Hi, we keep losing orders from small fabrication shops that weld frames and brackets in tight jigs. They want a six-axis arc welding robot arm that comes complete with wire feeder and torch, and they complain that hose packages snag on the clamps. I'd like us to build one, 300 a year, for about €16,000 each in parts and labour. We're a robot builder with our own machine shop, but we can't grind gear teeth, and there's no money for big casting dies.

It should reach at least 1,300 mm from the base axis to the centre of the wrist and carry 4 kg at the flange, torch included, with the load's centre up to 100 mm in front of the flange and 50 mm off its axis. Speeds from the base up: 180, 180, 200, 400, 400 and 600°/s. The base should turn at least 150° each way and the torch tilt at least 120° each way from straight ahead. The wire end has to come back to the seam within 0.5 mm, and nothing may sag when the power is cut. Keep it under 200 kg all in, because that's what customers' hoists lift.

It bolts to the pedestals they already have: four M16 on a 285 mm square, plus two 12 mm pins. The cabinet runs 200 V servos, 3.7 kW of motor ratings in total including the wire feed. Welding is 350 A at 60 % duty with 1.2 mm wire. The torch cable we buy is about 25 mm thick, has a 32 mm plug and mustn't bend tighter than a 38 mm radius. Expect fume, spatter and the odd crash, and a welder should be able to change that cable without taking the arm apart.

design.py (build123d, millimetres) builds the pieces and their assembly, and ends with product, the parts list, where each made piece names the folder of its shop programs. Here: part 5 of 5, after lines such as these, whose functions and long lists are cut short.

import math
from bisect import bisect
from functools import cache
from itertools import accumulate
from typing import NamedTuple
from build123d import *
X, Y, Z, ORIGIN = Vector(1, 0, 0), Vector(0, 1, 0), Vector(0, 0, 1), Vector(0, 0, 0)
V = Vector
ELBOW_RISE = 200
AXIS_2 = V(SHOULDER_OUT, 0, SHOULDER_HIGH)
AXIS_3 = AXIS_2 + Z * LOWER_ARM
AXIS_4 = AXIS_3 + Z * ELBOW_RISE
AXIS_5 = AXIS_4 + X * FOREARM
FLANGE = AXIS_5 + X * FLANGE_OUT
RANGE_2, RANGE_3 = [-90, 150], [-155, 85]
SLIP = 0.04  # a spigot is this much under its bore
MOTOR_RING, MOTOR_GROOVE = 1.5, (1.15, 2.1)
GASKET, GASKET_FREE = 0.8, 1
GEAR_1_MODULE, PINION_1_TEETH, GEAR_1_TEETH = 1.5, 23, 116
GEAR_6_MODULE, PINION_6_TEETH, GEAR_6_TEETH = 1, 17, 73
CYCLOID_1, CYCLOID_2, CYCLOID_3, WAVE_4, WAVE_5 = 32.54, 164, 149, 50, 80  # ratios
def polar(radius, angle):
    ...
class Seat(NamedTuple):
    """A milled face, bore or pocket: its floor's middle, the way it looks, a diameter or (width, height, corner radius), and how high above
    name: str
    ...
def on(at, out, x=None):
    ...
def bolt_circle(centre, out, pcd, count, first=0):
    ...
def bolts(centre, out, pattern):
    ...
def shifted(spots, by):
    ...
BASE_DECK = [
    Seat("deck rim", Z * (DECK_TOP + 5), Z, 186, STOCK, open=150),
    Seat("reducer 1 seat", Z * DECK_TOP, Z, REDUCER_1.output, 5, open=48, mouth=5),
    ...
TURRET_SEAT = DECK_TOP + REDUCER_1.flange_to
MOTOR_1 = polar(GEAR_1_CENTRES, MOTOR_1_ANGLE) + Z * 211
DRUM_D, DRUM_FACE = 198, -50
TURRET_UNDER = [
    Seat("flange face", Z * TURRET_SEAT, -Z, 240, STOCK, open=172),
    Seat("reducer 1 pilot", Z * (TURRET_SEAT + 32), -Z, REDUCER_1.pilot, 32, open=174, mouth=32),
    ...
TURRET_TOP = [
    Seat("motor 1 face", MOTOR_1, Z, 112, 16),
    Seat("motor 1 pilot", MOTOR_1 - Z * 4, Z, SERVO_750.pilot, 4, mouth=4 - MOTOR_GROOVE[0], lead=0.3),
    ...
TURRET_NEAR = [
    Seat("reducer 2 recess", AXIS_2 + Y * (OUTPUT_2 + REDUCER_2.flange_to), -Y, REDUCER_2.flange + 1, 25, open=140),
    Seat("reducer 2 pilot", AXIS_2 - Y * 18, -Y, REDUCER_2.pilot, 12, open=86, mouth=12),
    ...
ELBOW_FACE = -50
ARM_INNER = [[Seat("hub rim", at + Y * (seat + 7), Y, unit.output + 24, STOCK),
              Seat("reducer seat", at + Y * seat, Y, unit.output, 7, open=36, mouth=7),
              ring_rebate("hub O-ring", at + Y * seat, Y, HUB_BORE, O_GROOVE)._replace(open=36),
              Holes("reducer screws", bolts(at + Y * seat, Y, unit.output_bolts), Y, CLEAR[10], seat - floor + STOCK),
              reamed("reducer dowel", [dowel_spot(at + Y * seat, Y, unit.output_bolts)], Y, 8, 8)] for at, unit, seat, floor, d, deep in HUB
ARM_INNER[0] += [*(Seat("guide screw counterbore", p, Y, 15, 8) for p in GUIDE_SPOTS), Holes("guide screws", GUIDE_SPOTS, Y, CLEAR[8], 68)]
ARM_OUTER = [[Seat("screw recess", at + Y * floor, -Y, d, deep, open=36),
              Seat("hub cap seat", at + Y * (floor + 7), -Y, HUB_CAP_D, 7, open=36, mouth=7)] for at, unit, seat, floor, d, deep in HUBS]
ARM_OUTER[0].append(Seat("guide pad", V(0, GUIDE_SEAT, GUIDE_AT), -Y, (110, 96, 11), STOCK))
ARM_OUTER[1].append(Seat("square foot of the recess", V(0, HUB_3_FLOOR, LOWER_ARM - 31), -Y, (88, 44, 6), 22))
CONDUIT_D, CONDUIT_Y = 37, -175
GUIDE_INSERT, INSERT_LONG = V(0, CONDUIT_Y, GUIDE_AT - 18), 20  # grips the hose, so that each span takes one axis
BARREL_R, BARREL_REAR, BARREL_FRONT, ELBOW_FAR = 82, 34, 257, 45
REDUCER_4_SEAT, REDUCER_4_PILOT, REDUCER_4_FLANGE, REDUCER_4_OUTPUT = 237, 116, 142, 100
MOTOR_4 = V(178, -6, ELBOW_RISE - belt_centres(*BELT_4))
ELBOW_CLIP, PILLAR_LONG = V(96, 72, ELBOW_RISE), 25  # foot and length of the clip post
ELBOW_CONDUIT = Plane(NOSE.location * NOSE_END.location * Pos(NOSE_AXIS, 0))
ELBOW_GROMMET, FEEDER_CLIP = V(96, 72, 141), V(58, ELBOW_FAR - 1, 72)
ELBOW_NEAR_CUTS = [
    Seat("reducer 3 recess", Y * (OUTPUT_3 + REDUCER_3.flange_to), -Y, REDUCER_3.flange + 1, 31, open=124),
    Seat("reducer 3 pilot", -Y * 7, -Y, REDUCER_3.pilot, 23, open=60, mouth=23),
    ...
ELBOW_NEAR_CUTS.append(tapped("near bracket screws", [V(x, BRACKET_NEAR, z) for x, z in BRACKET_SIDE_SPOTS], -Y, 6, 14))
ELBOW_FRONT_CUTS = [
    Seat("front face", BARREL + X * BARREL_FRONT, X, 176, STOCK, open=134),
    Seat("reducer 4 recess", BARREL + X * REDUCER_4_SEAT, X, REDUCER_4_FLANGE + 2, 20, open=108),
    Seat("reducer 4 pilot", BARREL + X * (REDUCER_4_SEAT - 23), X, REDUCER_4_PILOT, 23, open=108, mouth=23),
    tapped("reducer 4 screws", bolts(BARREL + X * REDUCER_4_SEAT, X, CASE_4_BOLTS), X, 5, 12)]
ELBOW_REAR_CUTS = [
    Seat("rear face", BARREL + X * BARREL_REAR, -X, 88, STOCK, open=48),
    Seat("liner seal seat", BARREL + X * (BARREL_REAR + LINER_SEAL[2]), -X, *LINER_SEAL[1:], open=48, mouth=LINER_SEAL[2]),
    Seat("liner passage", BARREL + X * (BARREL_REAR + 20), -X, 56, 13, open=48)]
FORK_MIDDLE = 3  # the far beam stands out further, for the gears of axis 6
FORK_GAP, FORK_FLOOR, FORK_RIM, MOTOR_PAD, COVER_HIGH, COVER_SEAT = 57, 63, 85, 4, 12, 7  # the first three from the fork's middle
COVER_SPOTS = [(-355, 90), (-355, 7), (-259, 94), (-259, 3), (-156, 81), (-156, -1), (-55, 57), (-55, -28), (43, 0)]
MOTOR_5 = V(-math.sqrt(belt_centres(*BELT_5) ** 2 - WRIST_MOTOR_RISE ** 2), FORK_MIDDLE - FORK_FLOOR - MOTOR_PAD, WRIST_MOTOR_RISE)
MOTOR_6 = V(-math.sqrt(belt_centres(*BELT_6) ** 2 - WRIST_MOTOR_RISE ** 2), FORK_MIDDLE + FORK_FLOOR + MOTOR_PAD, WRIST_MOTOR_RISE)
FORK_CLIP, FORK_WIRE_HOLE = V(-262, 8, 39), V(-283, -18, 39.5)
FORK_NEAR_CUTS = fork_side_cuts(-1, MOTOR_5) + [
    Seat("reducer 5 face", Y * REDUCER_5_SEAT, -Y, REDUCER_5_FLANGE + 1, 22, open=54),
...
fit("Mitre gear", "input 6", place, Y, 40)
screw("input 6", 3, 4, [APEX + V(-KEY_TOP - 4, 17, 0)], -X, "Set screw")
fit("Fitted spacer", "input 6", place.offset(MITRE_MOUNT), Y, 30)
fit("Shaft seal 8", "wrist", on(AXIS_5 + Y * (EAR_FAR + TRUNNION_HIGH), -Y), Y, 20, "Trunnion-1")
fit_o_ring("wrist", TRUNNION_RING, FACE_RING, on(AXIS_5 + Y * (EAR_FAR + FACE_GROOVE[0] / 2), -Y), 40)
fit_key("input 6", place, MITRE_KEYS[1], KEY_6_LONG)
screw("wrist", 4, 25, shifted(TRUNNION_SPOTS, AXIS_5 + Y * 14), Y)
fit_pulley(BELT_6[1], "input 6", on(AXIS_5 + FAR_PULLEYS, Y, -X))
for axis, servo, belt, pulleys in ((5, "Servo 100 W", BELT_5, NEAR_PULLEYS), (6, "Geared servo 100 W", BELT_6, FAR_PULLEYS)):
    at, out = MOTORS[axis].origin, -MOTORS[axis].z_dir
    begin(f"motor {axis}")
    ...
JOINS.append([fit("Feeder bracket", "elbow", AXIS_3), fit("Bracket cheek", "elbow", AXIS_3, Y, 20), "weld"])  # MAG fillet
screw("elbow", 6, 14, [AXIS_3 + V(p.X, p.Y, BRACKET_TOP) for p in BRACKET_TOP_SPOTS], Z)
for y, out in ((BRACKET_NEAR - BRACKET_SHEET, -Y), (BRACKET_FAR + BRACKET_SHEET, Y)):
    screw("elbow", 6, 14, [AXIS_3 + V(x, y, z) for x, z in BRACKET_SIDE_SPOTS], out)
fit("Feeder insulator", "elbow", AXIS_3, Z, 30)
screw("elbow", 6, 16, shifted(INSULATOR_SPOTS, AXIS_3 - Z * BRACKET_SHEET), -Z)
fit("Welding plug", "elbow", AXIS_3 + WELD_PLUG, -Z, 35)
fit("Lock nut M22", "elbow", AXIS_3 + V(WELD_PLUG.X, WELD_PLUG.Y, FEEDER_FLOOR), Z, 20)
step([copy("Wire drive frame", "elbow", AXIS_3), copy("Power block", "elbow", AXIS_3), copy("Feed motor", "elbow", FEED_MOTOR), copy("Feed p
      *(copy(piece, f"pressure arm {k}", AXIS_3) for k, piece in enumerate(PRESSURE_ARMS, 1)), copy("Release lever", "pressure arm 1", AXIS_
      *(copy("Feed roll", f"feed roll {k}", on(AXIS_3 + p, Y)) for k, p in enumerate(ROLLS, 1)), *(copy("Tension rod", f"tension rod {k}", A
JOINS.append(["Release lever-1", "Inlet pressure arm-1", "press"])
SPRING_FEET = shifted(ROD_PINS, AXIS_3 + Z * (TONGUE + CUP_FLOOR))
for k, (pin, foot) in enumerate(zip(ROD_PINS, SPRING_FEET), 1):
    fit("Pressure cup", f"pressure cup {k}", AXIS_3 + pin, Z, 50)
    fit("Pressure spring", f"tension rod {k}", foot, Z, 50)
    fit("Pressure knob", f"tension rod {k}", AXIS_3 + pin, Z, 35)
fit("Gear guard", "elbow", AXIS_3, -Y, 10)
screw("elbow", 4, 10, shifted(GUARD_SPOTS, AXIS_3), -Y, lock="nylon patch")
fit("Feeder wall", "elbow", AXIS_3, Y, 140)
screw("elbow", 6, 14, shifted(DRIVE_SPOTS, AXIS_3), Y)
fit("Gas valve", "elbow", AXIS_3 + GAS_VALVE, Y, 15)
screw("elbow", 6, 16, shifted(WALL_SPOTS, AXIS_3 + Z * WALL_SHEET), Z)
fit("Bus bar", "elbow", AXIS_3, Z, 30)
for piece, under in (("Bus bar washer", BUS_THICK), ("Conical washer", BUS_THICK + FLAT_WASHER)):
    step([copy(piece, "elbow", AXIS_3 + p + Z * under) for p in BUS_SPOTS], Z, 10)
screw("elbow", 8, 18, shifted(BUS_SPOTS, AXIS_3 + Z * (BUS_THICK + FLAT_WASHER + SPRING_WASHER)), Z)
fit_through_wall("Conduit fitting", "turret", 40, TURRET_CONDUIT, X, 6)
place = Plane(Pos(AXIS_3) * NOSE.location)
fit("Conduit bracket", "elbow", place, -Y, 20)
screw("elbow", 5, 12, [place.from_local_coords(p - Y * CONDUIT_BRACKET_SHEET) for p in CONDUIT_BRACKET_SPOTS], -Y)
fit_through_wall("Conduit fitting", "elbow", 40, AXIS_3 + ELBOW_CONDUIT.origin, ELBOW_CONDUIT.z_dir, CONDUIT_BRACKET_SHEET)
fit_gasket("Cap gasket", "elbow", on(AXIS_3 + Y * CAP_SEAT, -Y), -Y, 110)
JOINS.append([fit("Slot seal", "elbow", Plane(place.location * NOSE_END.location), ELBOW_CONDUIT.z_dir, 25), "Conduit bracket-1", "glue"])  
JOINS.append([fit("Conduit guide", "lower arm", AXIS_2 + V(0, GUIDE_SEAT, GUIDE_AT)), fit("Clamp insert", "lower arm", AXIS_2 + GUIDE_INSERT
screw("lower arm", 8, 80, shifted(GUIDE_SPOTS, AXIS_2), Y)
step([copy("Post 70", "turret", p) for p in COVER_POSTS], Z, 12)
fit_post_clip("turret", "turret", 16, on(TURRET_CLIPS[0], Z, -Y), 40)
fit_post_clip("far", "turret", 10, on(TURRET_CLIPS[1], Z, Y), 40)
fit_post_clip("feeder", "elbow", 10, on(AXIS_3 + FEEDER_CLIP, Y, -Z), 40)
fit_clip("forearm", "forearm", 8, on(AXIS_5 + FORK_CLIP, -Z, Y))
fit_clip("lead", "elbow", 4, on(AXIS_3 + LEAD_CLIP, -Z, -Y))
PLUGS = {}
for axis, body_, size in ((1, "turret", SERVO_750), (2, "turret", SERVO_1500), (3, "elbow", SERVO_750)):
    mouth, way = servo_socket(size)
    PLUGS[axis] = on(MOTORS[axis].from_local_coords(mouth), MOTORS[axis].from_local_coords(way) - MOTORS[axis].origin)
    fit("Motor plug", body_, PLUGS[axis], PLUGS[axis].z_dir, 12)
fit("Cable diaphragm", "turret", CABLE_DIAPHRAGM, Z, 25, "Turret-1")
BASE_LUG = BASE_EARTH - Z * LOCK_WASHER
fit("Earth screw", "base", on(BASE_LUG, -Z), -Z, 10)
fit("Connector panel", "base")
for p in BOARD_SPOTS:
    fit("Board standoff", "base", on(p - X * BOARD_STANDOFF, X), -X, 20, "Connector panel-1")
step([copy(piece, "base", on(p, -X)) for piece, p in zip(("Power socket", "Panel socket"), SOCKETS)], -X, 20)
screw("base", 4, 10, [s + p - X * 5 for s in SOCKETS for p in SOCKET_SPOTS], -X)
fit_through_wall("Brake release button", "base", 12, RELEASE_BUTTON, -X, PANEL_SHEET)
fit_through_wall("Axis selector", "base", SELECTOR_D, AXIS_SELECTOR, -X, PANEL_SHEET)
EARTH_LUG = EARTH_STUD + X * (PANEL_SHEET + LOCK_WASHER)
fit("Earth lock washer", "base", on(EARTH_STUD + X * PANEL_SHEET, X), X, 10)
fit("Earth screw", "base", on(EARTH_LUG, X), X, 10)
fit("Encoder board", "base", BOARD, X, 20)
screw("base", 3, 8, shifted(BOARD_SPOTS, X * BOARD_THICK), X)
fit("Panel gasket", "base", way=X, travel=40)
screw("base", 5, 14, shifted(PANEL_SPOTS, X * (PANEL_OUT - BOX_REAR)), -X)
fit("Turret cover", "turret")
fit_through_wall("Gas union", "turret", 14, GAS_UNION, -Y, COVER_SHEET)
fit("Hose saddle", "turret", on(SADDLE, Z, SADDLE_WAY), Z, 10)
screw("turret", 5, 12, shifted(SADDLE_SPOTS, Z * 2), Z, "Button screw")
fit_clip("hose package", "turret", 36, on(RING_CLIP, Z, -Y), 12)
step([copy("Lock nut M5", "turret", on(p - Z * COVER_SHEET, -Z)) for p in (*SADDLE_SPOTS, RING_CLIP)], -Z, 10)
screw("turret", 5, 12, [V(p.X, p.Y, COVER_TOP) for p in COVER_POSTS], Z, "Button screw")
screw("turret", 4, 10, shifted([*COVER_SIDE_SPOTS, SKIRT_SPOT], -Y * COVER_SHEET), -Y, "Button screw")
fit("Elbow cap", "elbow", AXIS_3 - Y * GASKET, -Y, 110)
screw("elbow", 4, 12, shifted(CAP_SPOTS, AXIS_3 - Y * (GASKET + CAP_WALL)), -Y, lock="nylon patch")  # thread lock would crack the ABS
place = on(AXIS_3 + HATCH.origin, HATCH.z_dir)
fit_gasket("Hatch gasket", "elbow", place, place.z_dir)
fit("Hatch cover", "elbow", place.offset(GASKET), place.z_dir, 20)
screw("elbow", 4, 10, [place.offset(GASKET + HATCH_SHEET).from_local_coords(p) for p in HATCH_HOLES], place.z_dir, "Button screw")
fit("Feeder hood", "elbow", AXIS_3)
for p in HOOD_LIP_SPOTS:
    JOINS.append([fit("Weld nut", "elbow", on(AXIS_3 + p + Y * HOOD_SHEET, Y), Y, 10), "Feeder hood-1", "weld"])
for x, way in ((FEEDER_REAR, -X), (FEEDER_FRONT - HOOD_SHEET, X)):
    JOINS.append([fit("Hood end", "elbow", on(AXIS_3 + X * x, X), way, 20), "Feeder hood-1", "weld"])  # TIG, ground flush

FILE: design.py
for x, way in ((FEEDER_REAR, -X), (FEEDER_FRONT, X)):
    for y, z in HOOD_END_HOLES:
        JOINS.append([fit("Blind grommet", "elbow", on(AXIS_3 + V(x, y, z), way), way, 10), f"Hood end-{1 + (way.X > 0)}", "snap"])
end(Y, 110)
screw("elbow", 6, 16, shifted(HOOD_FOOT_SPOTS, AXIS_3 + Z * HOOD_SHEET), Z)
screw("elbow", 4, 10, shifted(HOOD_LIP_SPOTS, AXIS_3 - Y * WALL_SHEET), -Y, "Button screw")
for cover, way in (("Near belt cover", -1), ("Far belt cover", 1)):
    rim = AXIS_5 + Y * (FORK_MIDDLE + way * FORK_RIM)
    fit_gasket("Cover gasket", "forearm", on(rim, -Y), Y * way)
    fit(cover, "forearm", rim + Y * way * GASKET, Y * way, 20)
    screw("forearm", 4, 16, [rim + V(x, way * (GASKET + COVER_SEAT), z) for x, z in COVER_SPOTS], Y * way)

# ---------------------------------------------------------------- torch
fit("Insulating disc", "flange", TOOL, X, 20)
screw("flange", 5, 12, bolts(FLANGE + X * 4, X, TOOL_BOLTS), X)
for p in bolts(FLANGE + X * DISC_THICK, X, TOOL_BOLTS):
    fit("Screw cap", "flange", on(p, X), X, 8, "Insulating disc-1")
# The torch cable is screwed to the mount's swivel on the bench and fed back through the arm, plug first. It comes out the same way.
begin("torch cable plug")
place = on(AXIS_3 + DRIVE_OUTLET, X)
step([copy(piece, "elbow", place) for piece in ("Power pin", "Cable boot")])
for z in PIN_RINGS[::-1]:
    fit_o_ring("elbow", 11.5, MOTOR_RING, on(place.offset(z).origin, -X), 15)
end(path=[[55, 0, 0], [0, 0, -LINER_OFFSET], [330, 0, 0], [0, 0, LINER_OFFSET], [515, 0, 0]])
screw("elbow", 6, 6, [AXIS_3 + V(PIN_CLAMP.X, 0, ELBOW_RISE + (PIN_SHANK - SLIP) / 2 + 6)], Z, "Set screw", lock="nylon patch")
step([*(copy(piece, "flange", TOOL) for piece in ("Torch mount", "Torch socket", "Socket liner", "Socket core")), *(copy(piece, "cable swivel", TOOL) for piece in ("Cable swivel", "Slip ring")),
      copy("Mount lamp", "flange", on(FLANGE + X * 40 + LAMP_WAY * 40, LAMP_WAY)), copy("Inching key", "flange", on(FLANGE + V(49, 0, 40), Z))], X, 20)
screw("flange", 4, 16, bolts(FLANGE + X * (DISC_THICK + 8), X, MOUNT_BOLTS), X)
fit("Mount cap", "flange", TOOL, X, 60)
TIP = on(FLANGE + X * NECK_CORNER, NECK_WAY)
# Neck and jacket are soldered to their fittings while straight and bare. Then the sleeve and the jacket slide on, and the three are bent as one.
begin("neck")
JOINS.append([fit("Torch neck", "flange", FLANGE), fit("Neck plug", "flange", TOOL, -X, 30), "solder"])  # silver solder, 650 C, as on the jacket
fit("Neck sleeve", "flange", FLANGE, in_place="threaded")
begin("jacket")
JOINS.append([fit("Neck jacket", "flange", FLANGE), fit("Nozzle seat", "flange", TIP, NECK_WAY, 40), "solder"])
fit("Neck nut", "flange", TOOL, -X, 40)
JOINS.append([fit("Neck insulator", "flange", TOOL, -X, 50), "Neck jacket-1", "glue"])  # epoxy for 200 C
end(along="Torch neck-1")
fit("Ceramic washer", "flange", TIP.offset(SEAT_END), NECK_WAY, 20)
fit("Tip holder", "flange", TIP, NECK_WAY, 20)
end(X, 40)
fit("Neck liner", "flange", FLANGE, in_place="threaded")
fit("Contact tip", "flange", TIP, NECK_WAY, 10)
fit("Gas nozzle", "flange", TIP, NECK_WAY, 90)


# The controller and the welding source stand in cabinets of their own; their control cables end at the two sockets of the base.
# 350 A from the welding source, by its own cable in the turret's ring clip, to the plug under the feeder: bus bar, power block, power pin,
#   torch cable, swivel, socket core, neck, tip. The wire hose lies in the saddle and ends at the drive's inlet. Both come with the source and are left out.
# Shielding gas from the union on the turret, by a hose in the conduit, to the valve on the power block.
# 200 V three-phase from the six servo amplifiers, by the power socket: motor 2 takes 8.2 A, motors 1 and 3 4.1 A, motor 4 2.6 A, motors 5 and 6 1.1 A,
#   three times that for seconds, on contacts of 40 A (motor 2), 16 A (1 and 3) and 10 A.
#   Each has its own earth wire, which also earths the link that it is screwed to; lower arm and wrist hold nothing live.
#   The socket's leading earth contacts go to the base casting and to the panel. The cabinet's stop circuit cuts the amplifiers and BRK_IN, so the brakes fall in.
# 42 V, 3 A from the welding source, by the power socket: the feed motor and the gas valve. A screened cable returns the feed encoder to the signal socket.
# 24 V, 0.05 A from the controller, by the signal socket, an M8 plug pair under the feeder, the torch cable's four leads and the mount's slip ring:
#   the lamp, the inching key and the collision switch, which opens in a crash, so that a broken lead stops the robot too.
# 24 V, 3 A from the controller, by the signal socket, to the encoder board, and from there over the cabinet's stop contact to BRK_IN.
#   That lifts the six brakes (2.5 A), each by a diode of its own, and a 33 V suppressor across each coil lets it fall in at once.
#   By hand only one brake lifts: the one that the key switch chooses, while the shrouded button is held.
# 5 V, 0.5 A from the board's converter, and 3.4 V from its 3.6 V cell: the six absolute encoders, each on a screened cable of three pairs.
#   Each screen runs from the motor's case by the board, which earths it to the panel, on to the signal socket.
AXES = range(1, 7)
HEADER_NETS = {"J1": ["+24V", "BRK_IN", *(f"SD{k}_P" for k in AXES), "+24V", "GND", "GND", *(f"SD{k}_N" for k in AXES), "SCREEN"],
               **{ref: [n for k in axes for n in ("SCREEN", "+5V", "VBAT", f"SD{k}_P")] + [n for k in axes for n in ("SCREEN", "GND", "GND", f"SD{k}_N")]
                  for ref, axes in (("J2", AXES[:3]), ("J3", AXES[3:]))},
               "J4": [*(f"BRAKE{k}" for k in AXES), "BUTTON"],
               "J5": [*(f"BRAKE{k}" for k in AXES), *["GND"] * 6]}
SCREENED = {"kind": "6x0.08 screened robot cable, twisted pairs", "d": 3.8}
POWER_MODULES = {"power A": (4, 40, 15), "power B": (8, 16, 0), "power C": (16, 10, -15)}  # poles in use, their amps, and the module's height in the socket
MOTOR_POLES = (("power B", 0), ("power A", 0), ("power B", 4), ("power C", 0), ("power C", 4), ("power C", 8))
TORCH_CORES = [[net, str(pin), str(pin), colour, 0.05] for pin, (net, colour) in enumerate((("TORCH_24V", "brown"), ("COLLISION", "white"), ("TORCH_0V", "blue"), ("INCH", "black")), 1)]
HOSE = f"sleeve {CONDUIT_D - 1}"  # smooth, soft coated fabric, in which the wires lie loose
CONTROL_LEAD = {"kind": "4x0.14 robot cable", "d": 3.6}
WIRES, CABLES = [], []

for k, (gauge, amps, brake) in enumerate(((18, 4.1, 0.4), (16, 8.2, 0.8), (18, 4.1, 0.4), (20, 2.6, 0.3), (22, 1.1, 0.3), (22, 1.1, 0.3)), 1):
    header, first = f"J{2 + (k - 1) // 3}", 4 * ((k - 1) % 3)
    module, before = MOTOR_POLES[k - 1]
    for pin, (net, colour) in enumerate(((f"U{k}", "red"), (f"V{k}", "white"), (f"W{k}", "black"), ("PE", "green-yellow")), 1):
        WIRES.append([net, f"{module}.{before + pin}", f"motor {k}.{pin}", f"AWG{gauge} PTFE flex 600 V {colour}", amps * (pin < 4)])
    WIRES += [[f"BRAKE{k}", f"J5.{k}", f"motor {k}.5", "AWG24 PTFE flex yellow", brake], ["GND", f"J5.{k + 6}", f"motor {k}.6", "AWG24 PTFE flex blue", brake]]
    cores = (("+5V", 2, "brown", 0.08), ("GND", 14, "white", 0.08), ("VBAT", 3, "pink", 0), ("GND", 15, "grey", 0), (f"SD{k}_P", 4, "green", 0), (f"SD{k}_N", 16, "yellow", 0), ("SCREEN", 1, "screen", 0))
    CABLES.append({**SCREENED, "from": header, "to": f"motor {k}" if k in PLUGS else f"encoder {k}",
                   "cores": [[net, str(first + pin), str(far), colour, load] for far, (net, pin, colour, load) in enumerate(cores, 7 if k in PLUGS else 1)]})
for pin, net in enumerate(HEADER_NETS["J1"], 1):
    WIRES.append([net, f"signal.{pin}", f"J1.{pin}", *(("AWG24 PTFE green", 0) if "SD" in net else ("AWG20 PTFE black", 0) if net == "SCREEN" else ("AWG20 PTFE " + ("blue" if net == "GND" else "red"), 2.7))])
RELEASE_WIRES = [["BUTTON", "J4.7", "button.1", "AWG24 PTFE red", 0.8], ["RELEASE", "button.2", "selector.7", "AWG24 PTFE red", 0.8],
                 *([f"BRAKE{k}", f"selector.{k}", f"J4.{k}", "AWG24 PTFE yellow", 0.8] for k in AXES)]
WIRES += [["FEED_P", "power C.13", "feeder.1", "AWG20 PTFE flex brown", 3], ["FEED_N", "power C.14", "feeder.2", "AWG20 PTFE flex blue", 3],
          ["PE", "power A.PE", "base earth.1", "AWG14 PTFE green-yellow"], ["PE", "power C.PE", "earth.1", "AWG16 PTFE green-yellow"]]
WIRES += [[net, f"power C.{14 + pin}", f"valve.{pin}", "AWG24 PTFE flex violet", 0.17] for pin, net in enumerate(("GAS_P", "GAS_N"), 1)]
CABLES.append({"kind": "PU hose 6x4", "d": 6, "from": "gas union", "to": "valve inlet"})
CABLES.append({"kind": "4x0.08 screened robot cable, twisted pairs", "d": 3.3, "from": "signal", "to": "feeder",
               "cores": [[net, str(16 + pin), str(pin), colour, 0.05] for pin, (net, colour) in enumerate(
                   (("FEED_5V", "brown"), ("FEED_0V", "white"), ("FEED_A", "green"), ("FEED_B", "yellow"), ("SCREEN", "screen")), 3)]})
CABLES.append({**CONTROL_LEAD, "from": "signal", "to": "torch socket", "cores": [[net, str(23 + int(pin)), *rest] for net, pin, *rest in TORCH_CORES]})


def socket_end(socket, middle, count, amps, high=0):
    back = middle + V(8, 0, high)
    row, pitch = (6, 4.5) if amps == 10 else (4, 7)
    pins = {str(k + 1): list(back + V(0, k % row - (row - 1) / 2, k // row - (count - 1) // row / 2) * pitch) for k in range(count)}
    return {"on": socket, "by": "ferrule", "at": list(back), "out": list(X), "amps": amps, "pins": pins | ({"PE": list(back + Z * math.copysign(12, high))} if high else {})}


def motor_ends(axis, stator):
    if axis in PLUGS:
        return {f"motor {axis}": {"on": stator, "drawn": f"Motor plug-{axis}", "by": "M23 13", "at": list(PLUGS[axis].offset(PLUG_LONG).origin), "out": list(PLUGS[axis].z_dir), "fitted_in_place": axis == 3}}
    mouth, way = servo_socket(SERVOS[stator.split(" stator")[0]][0])
    place = MOTORS[axis]
    return {f"{name} {axis}": {"on": stator, "by": f"Micro-Fit 2x{poles}", "at": list(place.from_local_coords(mouth + Y * beside)), "out": list(place.z_dir * way.Z), "row": list(place.y_dir), "after": stator, "keyed": "by labelled sleeves", "fitted_in_place": axis > 4}
            for name, poles, beside in (("motor", 3, -8), ("encoder", 4, 7))}


def hold(at, along, **how):
    return {**how, "at": list(at), "along": list(along)}


def covered(cover, *via):
    return {"via": list(via), "cover": cover}


def led(start, *points):
    return [list(start + V(*p)) for p in points]


def coil(start, end, turns):
    """Points of a loose coil about axis 4, from its far side over the top; start and end are (x, radius)."""
    count = round(8 * turns)
    spots = [V(start) + (V(end) - V(start)) * (k / count) for k in range(1, count + 1)]
    return [list(AXIS_4 + p.rotate(Axis.X, 45 * k)) for k, p in enumerate(spots, 1)]


WIRE_GROOVE, TIE_TURN = WIRE_GROOVE_FLOOR + 4.5, 45  # from axis 4 to the middle of the bundle; how far round the groove's bend it is tied
LINER_TIE = LINER.from_local_coords(V(WIRE_GROOVE, WIRE_GROOVE_BEND, WIRE_GROOVE_TO) - (Y * WIRE_GROOVE_BEND).rotate(Axis.X, -TIE_TURN))
TORCH_PLUGS = AXIS_3 + V(-112, 66, 84)
STATORS = ["Servo 750 W stator-1", "Servo 1500 W stator-1", "Servo 750 W stator-2", "Servo 400 W stator-1", "Servo 100 W stator-1", "Geared servo 100 W stator-1"]
BOARD_ENDS = {ref: {"board": "Encoder board-1", "ref": ref, "out": list(X), "keyed": "by labelled sleeves"} for ref in HEADERS}
HARNESSES = [{
    "name": "Arm", "after": "Motor plug-3",
    "ends": {**{name: socket_end("Power socket-1", SOCKETS[0], *module) for name, module in POWER_MODULES.items()},
             "signal": socket_end("Panel socket-1", SOCKETS[1], 27, 10), **{ref: BOARD_ENDS[ref] for ref in ("J1", "J2", "J3", "J5")},
             "base earth": {"on": "Earth screw-1", "by": "ring M5", "at": list(BASE_LUG), "out": list(-X), "row": list(-Z)},
             "earth": {"on": "Earth screw-2", "by": "ring M5", "at": list(EARTH_LUG), "out": list(-Y), "row": list(X)},
             **{name: plug for k, stator in enumerate(STATORS, 1) for name, plug in motor_ends(k, stator).items()},
             "gas union": {"on": "Gas union-1", "by": "fitting", "at": list(GAS_UNION + Y * 16), "out": list(Y)},
             "valve inlet": {"on": "Gas valve-1", "by": "fitting", "at": list(AXIS_3 + GAS_VALVE + VALVE_INLET), "out": list(-Z)},
             "valve": {"on": "Gas valve-1", "by": "spade 2.8", "at": list(AXIS_3 + GAS_VALVE + VALVE_LEADS), "out": list(-Z), "row": list(Y), "pitch": 8},
             "feeder": {"on": "Feed motor-1", "by": "Micro-Fit 2x4", "at": list(AXIS_3 + FEED_SOCKET), "out": list(-Z), "row": list(X)},
             "torch socket": {"by": "M8 4", "at": list(TORCH_PLUGS), "out": list(-X), "body": "elbow", "mates": "Torch lead.plug"}},
    "holds": {**{name + " clip": CLIPS[name] for name in ("base", "turret", "far", "elbow", "forearm", "feeder")},
              "base branch": hold(V(-150, 0, 40), X),
              "power branch": hold(SOCKETS[0] + X * 52, X),
              "board branch": hold(V(-205, 20, 66), -Y),
              "motor 4 branch": hold(AXIS_3 + V(122, -30, 141), -Y),
              "liner tie": hold(LINER_TIE, polar(1, -TIE_TURN), tie="Cable liner-1"),
              "groove tie": hold(LINER.from_local_coords((WIRE_GROOVE, 0, GUIDE_TO + 10)), X, tie="Cable liner-1"),
              "drive branch": hold(AXIS_3 + V(-100, 100, 58), -X),
              "turret branch": hold(V(-112, -28, 263), -X),
              "gas branch": hold(TURRET_CONDUIT - X * 62, X),
              "feeder branch": hold(AXIS_3 + V(-15, 106, 60), -X),
              "valve branch": hold(AXIS_3 + GAS_VALVE + V(0, 12, -86), Z),
              "lower fitting": hold(TURRET_CONDUIT + X * 12, X, by="Conduit fitting-1"),
              "guide": hold(AXIS_2 + GUIDE_INSERT, Z, by="Clamp insert-1"),
              "upper fitting": hold(AXIS_3 + ELBOW_CONDUIT.offset(12).origin, -ELBOW_CONDUIT.z_dir, by="Conduit fitting-2"),
              "elbow branch": hold(AXIS_3 + V(132, -92, 147), Y),
              "grommet": hold(AXIS_3 + ELBOW_GROMMET - Y * 2, Y, by="Grommet-1"),
              "wrist branch": hold(AXIS_5 + FORK_WIRE_HOLE, Z, by="Edge grommet-1")},
    "runs": [covered("ties", "power branch", 175, [-198, -92, 60], [-190, -72, 30], [-202, -30, 25], [-188, -4, 34], "base branch"),  # these two have slack to swing the panel open
             covered("ties", "board branch", 205, [-200, -20, 92], [-195, -45, 70], [-190, -15, 48], "base branch"),
             *([ref, length, "board branch"] for ref, length in (("J1", 50), ("J2", 53), ("J3", 95), ("J5", 50))),
             covered("twisted", "signal", 90, "board branch"),
             *([name, 46 if high else 40, "power branch"] for name, (poles, amps, high) in POWER_MODULES.items()),
             ["power C", 120, [-245, -70, 36], "earth"],
             ["base branch", 90, [-130, -20, 48], [-115, -40, 62], "base earth"],
             ["base branch", 55, "base clip"],
             covered("braid", "base clip", 385, [-30, 0, 42], [0, 0, 90], [0, 0, 205], [-25, -14, 258], "turret clip"),  # laid loose and parallel in the braid, so that each wire twists by itself
             ["turret clip", 20, "turret branch"],
             covered("sleeve", "turret branch", 285, [-165, -5, 262], [-165, 70, 260], [-125, 135, 260], "far clip"),
             covered("sleeve", "far clip", 170, [-5, 160, 280], [-22, 160, 335], "motor 1"),
             covered("sleeve", "far clip", 365, [20, 120, 280], [60, 50, 380], [95, 22, 445], "motor 2"),
             covered("sleeve", "turret branch", 228, [-160, -60, 260], [-160, -112, 250], [-110, -140, 244], "gas branch"),
             ["gas union", 130, [-148, -128, 220], [-120, -122, 232], [-95, -138, 241], "gas branch"],
             covered("sleeve", "gas branch", 75, "lower fitting"),
             covered(HOSE, "lower fitting", 585, [120, -162, 290], [175, CONDUIT_Y - 4, 400], [175, CONDUIT_Y - 3, 600], "guide"),
             covered(HOSE, "guide", 450, [172, -174, 950], [185, -171, 1085], "upper fitting"),
             ["upper fitting", 122, *led(AXIS_3, (116, -156, 141), (131, -126, 153)), "elbow branch"],
             ["elbow branch", 65, "motor 4 branch"], ["motor 4 branch", 44, "motor 4"], ["motor 4 branch", 53, "encoder 4"],
             ["elbow branch", 180, *led(AXIS_3, (112, -55, 154), (93, -20, 157), (92, 15, 154)), "grommet"],
             covered("sleeve", "grommet", 180, *led(AXIS_3, (104, 112, 132), (118, 138, 98), (104, 144, 62)), "motor 3"),
             covered("sleeve", "grommet", 145, *led(AXIS_3, (98, 104, 125), (102, 106, 90), (88, 95, 64)), "feeder clip", 77, "feeder branch"),
             covered("sleeve", "feeder branch", 86, "drive branch", 80, "feeder"),
             ["drive branch", 130, *led(AXIS_3, (-150, 100, 62), (-172, 82, 74)), "torch socket"],
             covered("sleeve", "feeder branch", 92, *led(AXIS_3, (-56, 111, 70)), "valve branch"),
             ["valve branch", 60, "valve inlet"], ["valve branch", 75, "valve"],
             ["elbow branch", 176, *led(AXIS_3, (114, -45, 153), (94, 0, 156), (85, 32, 168)), "elbow clip"],
             covered("sleeve", "elbow clip", 780, *coil((ELBOW_CLIP.X - clip_middle(8).X, 41), (118, 37), 3), "liner tie", 43, "groove tie"),  # half a turn each way winds and unwinds it
             covered("sleeve", "groove tie", 227, *led(AXIS_4, (230, 1, WIRE_GROOVE), (282, 2, WIRE_GROOVE), (340, 12, 28)), "forearm clip"),
             covered("sleeve", "forearm clip", 150, *led(AXIS_5, (-228, 8, 24), (-232, -22, 14), (-265, -24, 10)), "wrist branch"),
             *(["wrist branch", length, plug] for plug, length in (("motor 5", 90), ("encoder 5", 165), ("motor 6", 50), ("encoder 6", 56)))],
    "wires": WIRES, "cables": CABLES}]
HARNESSES.append({
    "name": "Brake release", "after": "Encoder board-1",
    "ends": {"J4": BOARD_ENDS["J4"],
             "button": {"on": "Brake release button-1", "by": "solder", "at": list(RELEASE_BUTTON + X * 20), "out": list(X), "row": list(Z), "pitch": 4},
             "selector": {"on": "Axis selector-1", "by": "solder", "at": list(AXIS_SELECTOR + X * 28), "out": list(X),
                          "pins": {str(k): list(p) for k, p in enumerate([*bolt_circle(AXIS_SELECTOR + X * 28, X, 10, 6), AXIS_SELECTOR + X * 28], 1)}}},
    "holds": {"branch": hold(V(-222, 10, 92), Y)},
    "runs": [["J4", 45, "branch"], ["branch", 41, "button"], ["branch", 38, "selector"]], "wires": RELEASE_WIRES})


def torch_cable_end(piece, by, at, out):
    spots = [*(V(p.X, p.Y) for p in SIGNAL_PINS), *(polar(8, -60 * k) for k in range(4))]
    return {"on": piece, "by": by, "at": list(at), "out": list(out), "pins": {str(pin): list(at + V(0, p.X, p.Y)) for pin, p in enumerate(spots, 1)}}


# The torch cable is a hose package: four fine-stranded power leads, the gas hose and the control lead lie loose round the wire guide, so each bends by itself
HARNESSES.append({
    "name": "Torch cable",
    "ends": {"feeder": torch_cable_end("Cable boot-1", "mould", AXIS_3 + DRIVE_OUTLET + X * 84, X), "torch": torch_cable_end("Cable swivel-1", "fitting", FLANGE + X * SWIVEL_FROM, -X)},
    "holds": {}, "runs": [covered("sleeve 24", "feeder", 740, *led(AXIS_4, (125, 0, -3), (275, 0, -1)), "torch")],
    "wires": [["WELD", f"feeder.{pin}", f"torch.{pin}", "16 mm2 silicone flex black", 68] for pin in range(5, 9)],  # 350 A at 60 % duty heats like 271 A without end
    "cables": [{**CONTROL_LEAD, "from": "feeder", "to": "torch", "cores": TORCH_CORES},
               {"kind": "PU hose 6x4", "d": 6, "from": "feeder", "to": "torch"},
               {"kind": "wire guide hose 4.5x2, steel spiral in a PTFE skin", "d": 4.5, "from": "feeder", "to": "torch"}]})
HARNESSES.append({
    "name": "Torch lead",
    "ends": {"boot": {"on": "Cable boot-1", "by": "mould", "at": list(on(AXIS_3 + DRIVE_OUTLET, X).from_local_coords(BOOT_LEAD)), "out": list(-X)},
             "plug": {"by": "M8 4", "at": list(TORCH_PLUGS), "out": list(X), "body": "elbow", "mates": "Arm.torch socket"}},
    "holds": {"clip": CLIPS["lead"]},
    "runs": [["boot", 165, *led(AXIS_3, (-44, 20, 182), (-36, 40, 150), (-28, 62, 105)), "clip", 20, "plug"]],
    "cables": [{**CONTROL_LEAD, "from": "boot", "to": "plug", "cores": TORCH_CORES}]})

def copies(piece):
    maker, *sizes = SHAPES[piece]
    return [place * maker(*sizes) for place in PLACES[piece]]


def hinge(name, on_body, moves, at, axis, limits=None):
    return {"name": name, "type": "hinge", "on": on_body, "moves": moves, "at": list(at), "axis": list(axis), **({"range": limits} if limits else {})}


def pressure_joints(k):
    arm, bolt, cup, pin = f"pressure arm {k}", f"tension rod {k}", f"pressure cup {k}", AXIS_3 + ROD_PINS[k - 1]
    held = {"holds_by": [f"Pressure cup-{k}", f"{PRESSURE_ARMS[k - 1]}-1"]}
    return [{**hinge(bolt, "elbow", bolt, pin, X, [0, 90]), **held, "after": {cup: 1}},
            {**hinge(cup, bolt, cup, pin + Z * TONGUE, Z, CUP_TRAVEL), "type": "slide", "after": {bolt: 90}},
            {**hinge(arm, "elbow", arm, AXIS_3 + ARM_PINS[k - 1], Y * (3 - 2 * k), [0, 45]), **held, "after": {bolt: 90}}]


def fits(*set_ups):
    """Pilots and bearing seats are bored to H7; a motor's pilot and the pinion's sleeve set a mesh, and are held to their places too."""
    seats = [f for cuts in set_ups for f in cuts if isinstance(f, Seat) and f.mouth and f.height]
    return {"general": "ISO 2768-mK", "features": [{"at": list(f.at + f.out * f.mouth / 2), "d": f.size, "size": list(f.limits) or "H7", "ra": 1.6, **({"position": 0.06} if f.name.startswith(("motor", "pinion")) else {})} for f in seats]}


def drive(axis, servo, number, rated, peak, speed, **more):
    return {"joint": f"axis {axis}", "by": [f"{servo} stator-{number}", f"{servo} rotor-{number}"], "rated": rated, "peak": peak, "speed": speed, "brake": True, **more}


if __name__ == "__main__":
    assembly = Compound(children=[
        *copies("Base"),  # Base
        *copies("Cable sleeve"),  # Cable sleeve
        *copies("O-ring 67"),  # O-ring 67
        *copies("O-ring 10"),  # O-ring 10
        *copies("Grease plug"),  # Grease plug
        *copies("Hole plug"),  # Hole plug
        *copies("Stop pin"),  # Stop pin
        *copies("Stop sleeve"),  # Stop sleeve
        *copies("Dowel 8x16"),  # Dowel 8x16
        *copies("Post 20"),  # Post 20
        *copies("Cable clip 16"),  # Cable clip 16
        *copies("Button screw M5x8, thread lock"),  # Button screw M5x8, thread lock
        *copies("Earth lock washer"),  # Earth lock washer
        *copies("Turret"),  # Turret
        *copies("Shaft seal 58"),  # Shaft seal 58
        *copies("Cap screw M12x20, thread lock"),  # Cap screw M12x20, thread lock
        *copies("Zero pin"),  # Zero pin
        *copies("Stop dowel"),  # Stop dowel
        *copies("Conduit box"),  # Conduit box
        *copies("Cap screw M6x20, thread lock"),  # Cap screw M6x20, thread lock
        *copies("Reducer 1 case"),  # Reducer 1 case
        *copies("Reducer 1 output"),  # Reducer 1 output
        *copies("Reducer 1 input"),  # Reducer 1 input
        *copies("O-ring 178"),  # O-ring 178
        *copies("Centre gear"),  # Centre gear
        *copies("Cap screw M5x14, thread lock"),  # Cap screw M5x14, thread lock
        *copies("Cap screw M10x40, thread lock"),  # Cap screw M10x40, thread lock
        *copies("Cap screw M10x35, thread lock"),  # Cap screw M10x35, thread lock
        *copies("Servo 750 W stator"),  # Servo 750 W stator
        *copies("Servo 750 W rotor"),  # Servo 750 W rotor
        *copies("O-ring 70"),  # O-ring 70
        *copies("Motor pinion"),  # Motor pinion
        *copies("Shaft end washer"),  # Shaft end washer
        *copies("Cap screw M6x16, thread lock"),  # Cap screw M6x16, thread lock
        *copies("Reducer 2 case"),  # Reducer 2 case
        *copies("Reducer 2 output"),  # Reducer 2 output
        *copies("O-ring 146"),  # O-ring 146
        *copies("Cap screw M8x35, thread lock"),  # Cap screw M8x35, thread lock
        *copies("Servo 1500 W stator"),  # Servo 1500 W stator
        *copies("Servo 1500 W rotor"),  # Servo 1500 W rotor
        *copies("O-ring 95"),  # O-ring 95
        *copies("Reducer 2 input"),  # Reducer 2 input
        *copies("Cap screw M8x20, thread lock"),  # Cap screw M8x20, thread lock
        *copies("Stop bush"),  # Stop bush
        *copies("Lower arm"),  # Lower arm
        *copies("O-ring 50"),  # O-ring 50
        *copies("Shoulder hub ring"),  # Shoulder hub ring
        *copies("Cap screw M10x65, thread lock"),  # Cap screw M10x65, thread lock
        *copies("Hub cap"),  # Hub cap
        *copies("Elbow housing"),  # Elbow housing
        *copies("Reducer 3 case"),  # Reducer 3 case
        *copies("Reducer 3 output"),  # Reducer 3 output
        *copies("O-ring 130"),  # O-ring 130
        *copies("Case ring"),  # Case ring
        *copies("Cap screw M6x60, thread lock"),  # Cap screw M6x60, thread lock
        *copies("Reducer 3 input"),  # Reducer 3 input
        *copies("Stop buffer 30"),  # Stop buffer 30
        *copies("Shaft seal 50"),  # Shaft seal 50
        *copies("Dowel 5x12"),  # Dowel 5x12
        *copies("Grommet"),  # Grommet
        *copies("Pillar"),  # Pillar
        *copies("Button screw M5x16, thread lock"),  # Button screw M5x16, thread lock
        *copies("Cable clip 8"),  # Cable clip 8
        *copies("Reducer 4 case"),  # Reducer 4 case
        *copies("Reducer 4 flexspline"),  # Reducer 4 flexspline
        *copies("Reducer 4 wave generator"),  # Reducer 4 wave generator
        *copies("Hollow pulley"),  # Hollow pulley
        *copies("Cap screw M3x20, thread lock"),  # Cap screw M3x20, thread lock
        *copies("Post 30"),  # Post 30
        *copies("Belt guard"),  # Belt guard
        *copies("Button screw M5x12, thread lock"),  # Button screw M5x12, thread lock
        *copies("Cap screw M5x22, thread lock"),  # Cap screw M5x22, thread lock
        *copies("Motor bracket"),  # Motor bracket
        *copies("Servo 400 W stator"),  # Servo 400 W stator
        *copies("Servo 400 W rotor"),  # Servo 400 W rotor
        *copies("Cap screw M4x12, thread lock"),  # Cap screw M4x12, thread lock
        *copies("Pulley 32 teeth, bore 14"),  # Pulley 32 teeth, bore 14
        *copies("Set screw M4x8, thread lock"),  # Set screw M4x8, thread lock
        *copies("Belt 4"),  # Belt 4
        *copies("Tension block"),  # Tension block
        *copies("Cap screw M4x25, nylon patch"),  # Cap screw M4x25, nylon patch
        *copies("Cap screw M4x30, nylon patch"),  # Cap screw M4x30, nylon patch
        *copies("Grease nipple"),  # Grease nipple
        *copies("Elbow hub ring"),  # Elbow hub ring
        *copies("Forearm"),  # Forearm
        *copies("Guide tube"),  # Guide tube
        *copies("Cable liner"),  # Cable liner
        *copies("Dowel 3x6"),  # Dowel 3x6
        *copies("Edge grommet"),  # Edge grommet
        *copies("Cap screw M5x25, thread lock"),  # Cap screw M5x25, thread lock
        *copies("Wrist body"),  # Wrist body
        *copies("Shaft seal 55"),  # Shaft seal 55
        *copies("Needle bearing"),  # Needle bearing
        *copies("Dowel 3x10"),  # Dowel 3x10
        *copies("Pinion sleeve"),  # Pinion sleeve
        *copies("Bearing 698 inner ring"),  # Bearing 698 inner ring
        *copies("Bearing 698 outer ring"),  # Bearing 698 outer ring
        *copies("Bearing spacer"),  # Bearing spacer
        *copies("Pinion shaft"),  # Pinion shaft
        *copies("Fitted spacer"),  # Fitted spacer
        *copies("Key 10"),  # Key 10
        *copies("Set screw M4x12, thread lock"),  # Set screw M4x12, thread lock
        *copies("Mitre gear"),  # Mitre gear
        *copies("Set screw M3x4, thread lock"),  # Set screw M3x4, thread lock
        *copies("Ring gear"),  # Ring gear
        *copies("Crossed roller bearing inner ring"),  # Crossed roller bearing inner ring
        *copies("Crossed roller bearing outer ring"),  # Crossed roller bearing outer ring
        *copies("Nose gasket"),  # Nose gasket
        *copies("Nose cap"),  # Nose cap
        *copies("Cap screw M3x12, thread lock"),  # Cap screw M3x12, thread lock
        *copies("Shaft seal 75"),  # Shaft seal 75
        *copies("Tool flange"),  # Tool flange
        *copies("Tool dowel"),  # Tool dowel
        *copies("Cap screw M4x25, thread lock"),  # Cap screw M4x25, thread lock
        *copies("Button screw M5x6, thread lock"),  # Button screw M5x6, thread lock
        *copies("Set screw M5x5, sealing coat"),  # Set screw M5x5, sealing coat
        *copies("Reducer 5 case"),  # Reducer 5 case
        *copies("Reducer 5 flexspline"),  # Reducer 5 flexspline
        *copies("O-ring 40"),  # O-ring 40
        *copies("O-ring 57"),  # O-ring 57
        *copies("Cap screw M5x16, thread lock"),  # Cap screw M5x16, thread lock
        *copies("Input cap"),  # Input cap
        *copies("Shaft seal 8"),  # Shaft seal 8
        *copies("Input shaft"),  # Input shaft
        *copies("Key 8"),  # Key 8
        *copies("Reducer 5 wave generator"),  # Reducer 5 wave generator
        *copies("Pulley 24 teeth"),  # Pulley 24 teeth
        *copies("Cap screw M3x16, thread lock"),  # Cap screw M3x16, thread lock
        *copies("Trunnion"),  # Trunnion
        *copies("Support bearing inner ring"),  # Support bearing inner ring
        *copies("Support bearing outer ring"),  # Support bearing outer ring
        *copies("Bearing 608 inner ring"),  # Bearing 608 inner ring
        *copies("Bearing 608 outer ring"),  # Bearing 608 outer ring
        *copies("Mitre shaft"),  # Mitre shaft
        *copies("O-ring 51"),  # O-ring 51
        *copies("Pulley 32 teeth"),  # Pulley 32 teeth
        *copies("Motor plate"),  # Motor plate
        *copies("Servo 100 W stator"),  # Servo 100 W stator
        *copies("Servo 100 W rotor"),  # Servo 100 W rotor
        *copies("Cap screw M4x10, thread lock"),  # Cap screw M4x10, thread lock
        *copies("Pulley 22 teeth"),  # Pulley 22 teeth
        *copies("Belt 5"),  # Belt 5
        *copies("Geared servo 100 W stator"),  # Geared servo 100 W stator
        *copies("Geared servo 100 W rotor"),  # Geared servo 100 W rotor
        *copies("Belt 6"),  # Belt 6
        *copies("Feeder bracket"),  # Feeder bracket
        *copies("Bracket cheek"),  # Bracket cheek
        *copies("Cap screw M6x14, thread lock"),  # Cap screw M6x14, thread lock
        *copies("Feeder insulator"),  # Feeder insulator
        *copies("Welding plug"),  # Welding plug
        *copies("Lock nut M22"),  # Lock nut M22
        *copies("Wire drive frame"),  # Wire drive frame
        *copies("Power block"),  # Power block
        *copies("Feed motor"),  # Feed motor
        *copies("Feed pinion"),  # Feed pinion
        *copies("Inlet pressure arm"),  # Inlet pressure arm
        *copies("Outlet pressure arm"),  # Outlet pressure arm
        *copies("Release lever"),  # Release lever
        *copies("Feed roll"),  # Feed roll
        *copies("Tension rod"),  # Tension rod
        *copies("Pressure cup"),  # Pressure cup
        *copies("Pressure spring"),  # Pressure spring
        *copies("Pressure knob"),  # Pressure knob
        *copies("Gear guard"),  # Gear guard
        *copies("Cap screw M4x10, nylon patch"),  # Cap screw M4x10, nylon patch
        *copies("Feeder wall"),  # Feeder wall
        *copies("Gas valve"),  # Gas valve
        *copies("Bus bar"),  # Bus bar
        *copies("Bus bar washer"),  # Bus bar washer
        *copies("Conical washer"),  # Conical washer
        *copies("Cap screw M8x18, thread lock"),  # Cap screw M8x18, thread lock
        *copies("Conduit fitting"),  # Conduit fitting
        *copies("Lock nut M40"),  # Lock nut M40
        *copies("Conduit bracket"),  # Conduit bracket
        *copies("Cap screw M5x12, thread lock"),  # Cap screw M5x12, thread lock
        *copies("Cap gasket"),  # Cap gasket
        *copies("Slot seal"),  # Slot seal
        *copies("Conduit guide"),  # Conduit guide
        *copies("Clamp insert"),  # Clamp insert
        *copies("Cap screw M8x80, thread lock"),  # Cap screw M8x80, thread lock
        *copies("Post 70"),  # Post 70
        *copies("Post 40"),  # Post 40
        *copies("Cable clip 10"),  # Cable clip 10
        *copies("Cable clip 4"),  # Cable clip 4
        *copies("Motor plug"),  # Motor plug
        *copies("Cable diaphragm"),  # Cable diaphragm
        *copies("Earth screw"),  # Earth screw
        *copies("Connector panel"),  # Connector panel
        *copies("Board standoff"),  # Board standoff
        *copies("Power socket"),  # Power socket
        *copies("Panel socket"),  # Panel socket
        *copies("Brake release button"),  # Brake release button
        *copies("Lock nut M12"),  # Lock nut M12
        *copies("Axis selector"),  # Axis selector
        *copies("Lock nut M16"),  # Lock nut M16
        *copies("Encoder board"),  # Encoder board
        *copies("Cap screw M3x8, thread lock"),  # Cap screw M3x8, thread lock
        *copies("Panel gasket"),  # Panel gasket
        *copies("Turret cover"),  # Turret cover
        *copies("Gas union"),  # Gas union
        *copies("Lock nut M14"),  # Lock nut M14
        *copies("Hose saddle"),  # Hose saddle
        *copies("Cable clip 36"),  # Cable clip 36
        *copies("Lock nut M5"),  # Lock nut M5
        *copies("Button screw M4x10, thread lock"),  # Button screw M4x10, thread lock
        *copies("Elbow cap"),  # Elbow cap
        *copies("Cap screw M4x12, nylon patch"),  # Cap screw M4x12, nylon patch
        *copies("Hatch gasket"),  # Hatch gasket
        *copies("Hatch cover"),  # Hatch cover
        *copies("Feeder hood"),  # Feeder hood
        *copies("Weld nut"),  # Weld nut
        *copies("Hood end"),  # Hood end
        *copies("Blind grommet"),  # Blind grommet
        *copies("Cover gasket"),  # Cover gasket
        *copies("Near belt cover"),  # Near belt cover
        *copies("Cap screw M4x16, thread lock"),  # Cap screw M4x16, thread lock
        *copies("Far belt cover"),  # Far belt cover
        *copies("Insulating disc"),  # Insulating disc
        *copies("Screw cap"),  # Screw cap
        *copies("Power pin"),  # Power pin
        *copies("Cable boot"),  # Cable boot
        *copies("O-ring 11.5"),  # O-ring 11.5
        *copies("Set screw M6x6, nylon patch"),  # Set screw M6x6, nylon patch
        *copies("Torch mount"),  # Torch mount
        *copies("Torch socket"),  # Torch socket
        *copies("Socket liner"),  # Socket liner
        *copies("Socket core"),  # Socket core
        *copies("Cable swivel"),  # Cable swivel
        *copies("Slip ring"),  # Slip ring
        *copies("Mount lamp"),  # Mount lamp
        *copies("Inching key"),  # Inching key
        *copies("Mount cap"),  # Mount cap
        *copies("Torch neck"),  # Torch neck
        *copies("Neck plug"),  # Neck plug
        *copies("Neck sleeve"),  # Neck sleeve
        *copies("Neck jacket"),  # Neck jacket
        *copies("Nozzle seat"),  # Nozzle seat
        *copies("Neck nut"),  # Neck nut
        *copies("Neck insulator"),  # Neck insulator
        *copies("Ceramic washer"),  # Ceramic washer
        *copies("Tip holder"),  # Tip holder
        *copies("Neck liner"),  # Neck liner
        *copies("Contact tip"),  # Contact tip
        *copies("Gas nozzle"),  # Gas nozzle
    ])

    product = {
        "name": "Six-axis arc welding robot arm",
        "yearly": 300,
        "pieces": {name: PIECES[name] for name in PLACES},
        "bodies": BODIES,
        "joins": JOINS,
        "joints": [
            hinge("axis 1", "base", "turret", Z * TURRET_SEAT, Z, [-170, 170]),
            hinge("axis 2", "turret", "lower arm", AXIS_2 + Y * DRUM_FACE, Y, RANGE_2),
            hinge("axis 3", "lower arm", "elbow", AXIS_3 + Y * ELBOW_FACE, Y, RANGE_3),
            hinge("axis 4", "elbow", "forearm", AXIS_4 + X * BARREL_FRONT, X, [-180, 180]),
            hinge("axis 5", "forearm", "wrist", AXIS_5, Y, [-135, 135]),
            hinge("axis 6", "wrist", "flange", AXIS_5 + X * WRIST_FRONT, X, [-270, 270]),
            {**hinge("cable swivel", "flange", "cable swivel", FLANGE + X * SWIVEL_FROM, X), "slack": True},
            hinge("centre gear", "turret", "centre gear", Z * GEAR_1_AT, Z),
            hinge("motor 1", "turret", "rotor 1", MOTOR_1, Z),
            hinge("motor 2", "turret", "rotor 2", AXIS_2, Y),
            hinge("motor 3", "elbow", "rotor 3", AXIS_3, Y),
            hinge("input 4", "elbow", "input 4", AXIS_4 + X * REDUCER_4_SEAT, X),
            hinge("motor 4", "elbow", "rotor 4", AXIS_3 + MOTOR_4, X),
            hinge("input 5", "forearm", "input 5", AXIS_5 + NEAR_PULLEYS, Y),
            hinge("motor 5", "forearm", "rotor 5", AXIS_5 + MOTOR_5, Y),
            hinge("pinion 6", "wrist", "pinion 6", APEX, X),
            hinge("input 6", "wrist", "input 6", APEX, Y),
            hinge("motor 6", "forearm", "rotor 6", AXIS_5 + MOTOR_6, Y),
            hinge("wire feed", "elbow", "feed pinion", AXIS_3 + FEED_PINION, -Y),  # positive feeds wire to the torch
            *(joint for k in (1, 2) for joint in pressure_joints(k)),
            *(hinge(f"feed roll {k}", f"pressure arm {k - 2}" if k > 2 else "elbow", f"feed roll {k}", AXIS_3 + p, -Y) for k, p in enumerate(ROLLS, 1))],
        "stops": [{"joint": f"pressure cup {k}", "at": at, "between": [f"Pressure cup-{k}", f"{piece}-{k}"]} for k in (1, 2) for at, piece in zip(CUP_TRAVEL, ("Tension rod", "Pressure knob"))],
        "springs": [{"copy": f"Pressure spring-{k}", "from": [f"pressure cup {k}", list(foot)], "to": [f"tension rod {k}", list(foot + Z * SPRING_FITTED)]} for k, foot in enumerate(SPRING_FEET, 1)],
        "couples": [
            {"follows": "centre gear", "drive": "axis 1", "ratio": -CYCLOID_1, "between": ["Reducer 1 input-1", "Reducer 1 output-1"], "unit": True},
            {"follows": "motor 1", "drive": "centre gear", "ratio": -GEAR_1_TEETH / PINION_1_TEETH, "between": ["Motor pinion-1", "Centre gear-1"]},
            {"follows": "motor 2", "drive": "axis 2", "ratio": CYCLOID_2, "between": ["Reducer 2 input-1", "Reducer 2 output-1"], "unit": True},
            {"follows": "motor 3", "drive": "axis 3", "ratio": -CYCLOID_3, "between": ["Reducer 3 input-1", "Reducer 3 output-1"], "unit": True},
            {"follows": "input 4", "drive": "axis 4", "ratio": -WAVE_4, "between": ["Reducer 4 wave generator-1", "Reducer 4 flexspline-1"], "unit": True},
            {"follows": "motor 4", "drive": "input 4", "between": ["Pulley 32 teeth, bore 14-1", "Hollow pulley-1"], "belt": "Belt 4-1"},
            {"follows": "input 5", "drive": "axis 5", "ratio": -WAVE_5, "between": ["Reducer 5 wave generator-1", "Reducer 5 flexspline-1"], "unit": True},
            {"follows": "motor 5", "drive": "input 5", "between": ["Pulley 22 teeth-1", "Pulley 24 teeth-1"], "belt": "Belt 5-1"},
            {"follows": "pinion 6", "drive": "axis 6", "ratio": -GEAR_6_TEETH / PINION_6_TEETH, "between": ["Pinion shaft-1", "Ring gear-1"]},
            {"follows": "input 6", "drive": "pinion 6", "ratio": -1, "between": ["Mitre gear-2", "Mitre gear-1"]},
            {"follows": "motor 6", "drive": "input 6", "between": ["Pulley 22 teeth-2", "Pulley 32 teeth-1"], "belt": "Belt 6-1"},
            *({"follows": f"feed roll {k}", "drive": "wire feed", "ratio": -35 / ROLL_D, "between": [f"Feed roll-{k}", "Feed pinion-1"], "unit": True} for k in (1, 2)),
            *({"follows": f"feed roll {k + 2}", "drive": f"feed roll {k}", "ratio": -1, "between": [f"Feed roll-{k + 2}", f"Feed roll-{k}"], "unit": True} for k in (1, 2))],
        "drives": [
            drive(1, "Servo 750 W", 1, 314, 900, 180),
            drive(2, "Servo 1500 W", 1, 600, 1500, 180),
            drive(3, "Servo 750 W", 2, 285, 850, 200),
            drive(4, "Servo 400 W", 1, 31, 90, 400),  # 2.06 N m at the reducer, of which its seals and grease take up to 1.2
            drive(5, "Servo 100 W", 1, 22, 43, 400),
            drive(6, "Geared servo 100 W", 1, 13, 26, 600, **{"with": "axis 5"}),
            {"joint": "wire feed", "by": ["Feed motor-1", "Feed pinion-1"], "rated": 3, "peak": 6, "speed": 1400}],
        "tools": [{"on": "Tool flange-1", "at": list(FLANGE), "payload_kg": 4}],
        "tolerances": {
            "Base": fits(BASE_DECK),
            "Turret": fits(TURRET_UNDER, TURRET_TOP, TURRET_NEAR),
            "Lower arm": fits(*ARM_INNER, *ARM_OUTER),
            "Elbow housing": fits(ELBOW_NEAR_CUTS, ELBOW_FRONT_CUTS, ELBOW_REAR_CUTS),
            "Forearm": fits(FORK_NEAR_CUTS, FORK_FAR_CUTS, FORK_ROOT_CUTS),
            "Wrist body": fits(WRIST_FRONT_CUTS, WRIST_FAR_CUTS, WRIST_NEAR_CUTS)},
        "harnesses": HARNESSES,
        "order": ORDER,
        "stands": False,
        "mounted": ["Base-1"],
        "show": [
            {"move": {"axis 1": -35, "axis 2": 20, "axis 3": 10, "axis 4": -25, "axis 5": 30, "axis 6": 30}, "seconds": 1.2},
            {"move": {"axis 1": -20, "axis 2": 38, "axis 3": 2, "axis 4": -15, "axis 5": 15, "axis 6": 15}, "seconds": 0.6},
            {"move": {"axis 1": 20, "axis 4": 15, "axis 6": -15, "wire feed": 1440}, "seconds": 2, "steady": True},
            {"move": {"axis 1": 50, "axis 2": -10, "axis 3": -20, "axis 4": 160, "axis 5": -60, "axis 6": -160}, "seconds": 1.4},
            {"move": {f"axis {k}": 0 for k in range(1, 7)}, "seconds": 1.2}],
        "spec": {"grams": 175000, "watts": 3700, "volts": 200,
                 "flows": [{"of": "shielding gas", "bar": 0.1, "in": list(AXIS_3 + GAS_VALVE + V(0, -20, -5)), "out": list(AXIS_3 + DRIVE_OUTLET + V(80, 3.5, 0))},  # from the valve into the torch cable
                           {"of": "shielding gas", "bar": 0.1, "in": list(FLANGE + V(40, 0, 3.5)), "out": list(TIP.from_local_coords((7, 0, 138)))}]},  # and from its other end to the nozzle
    }
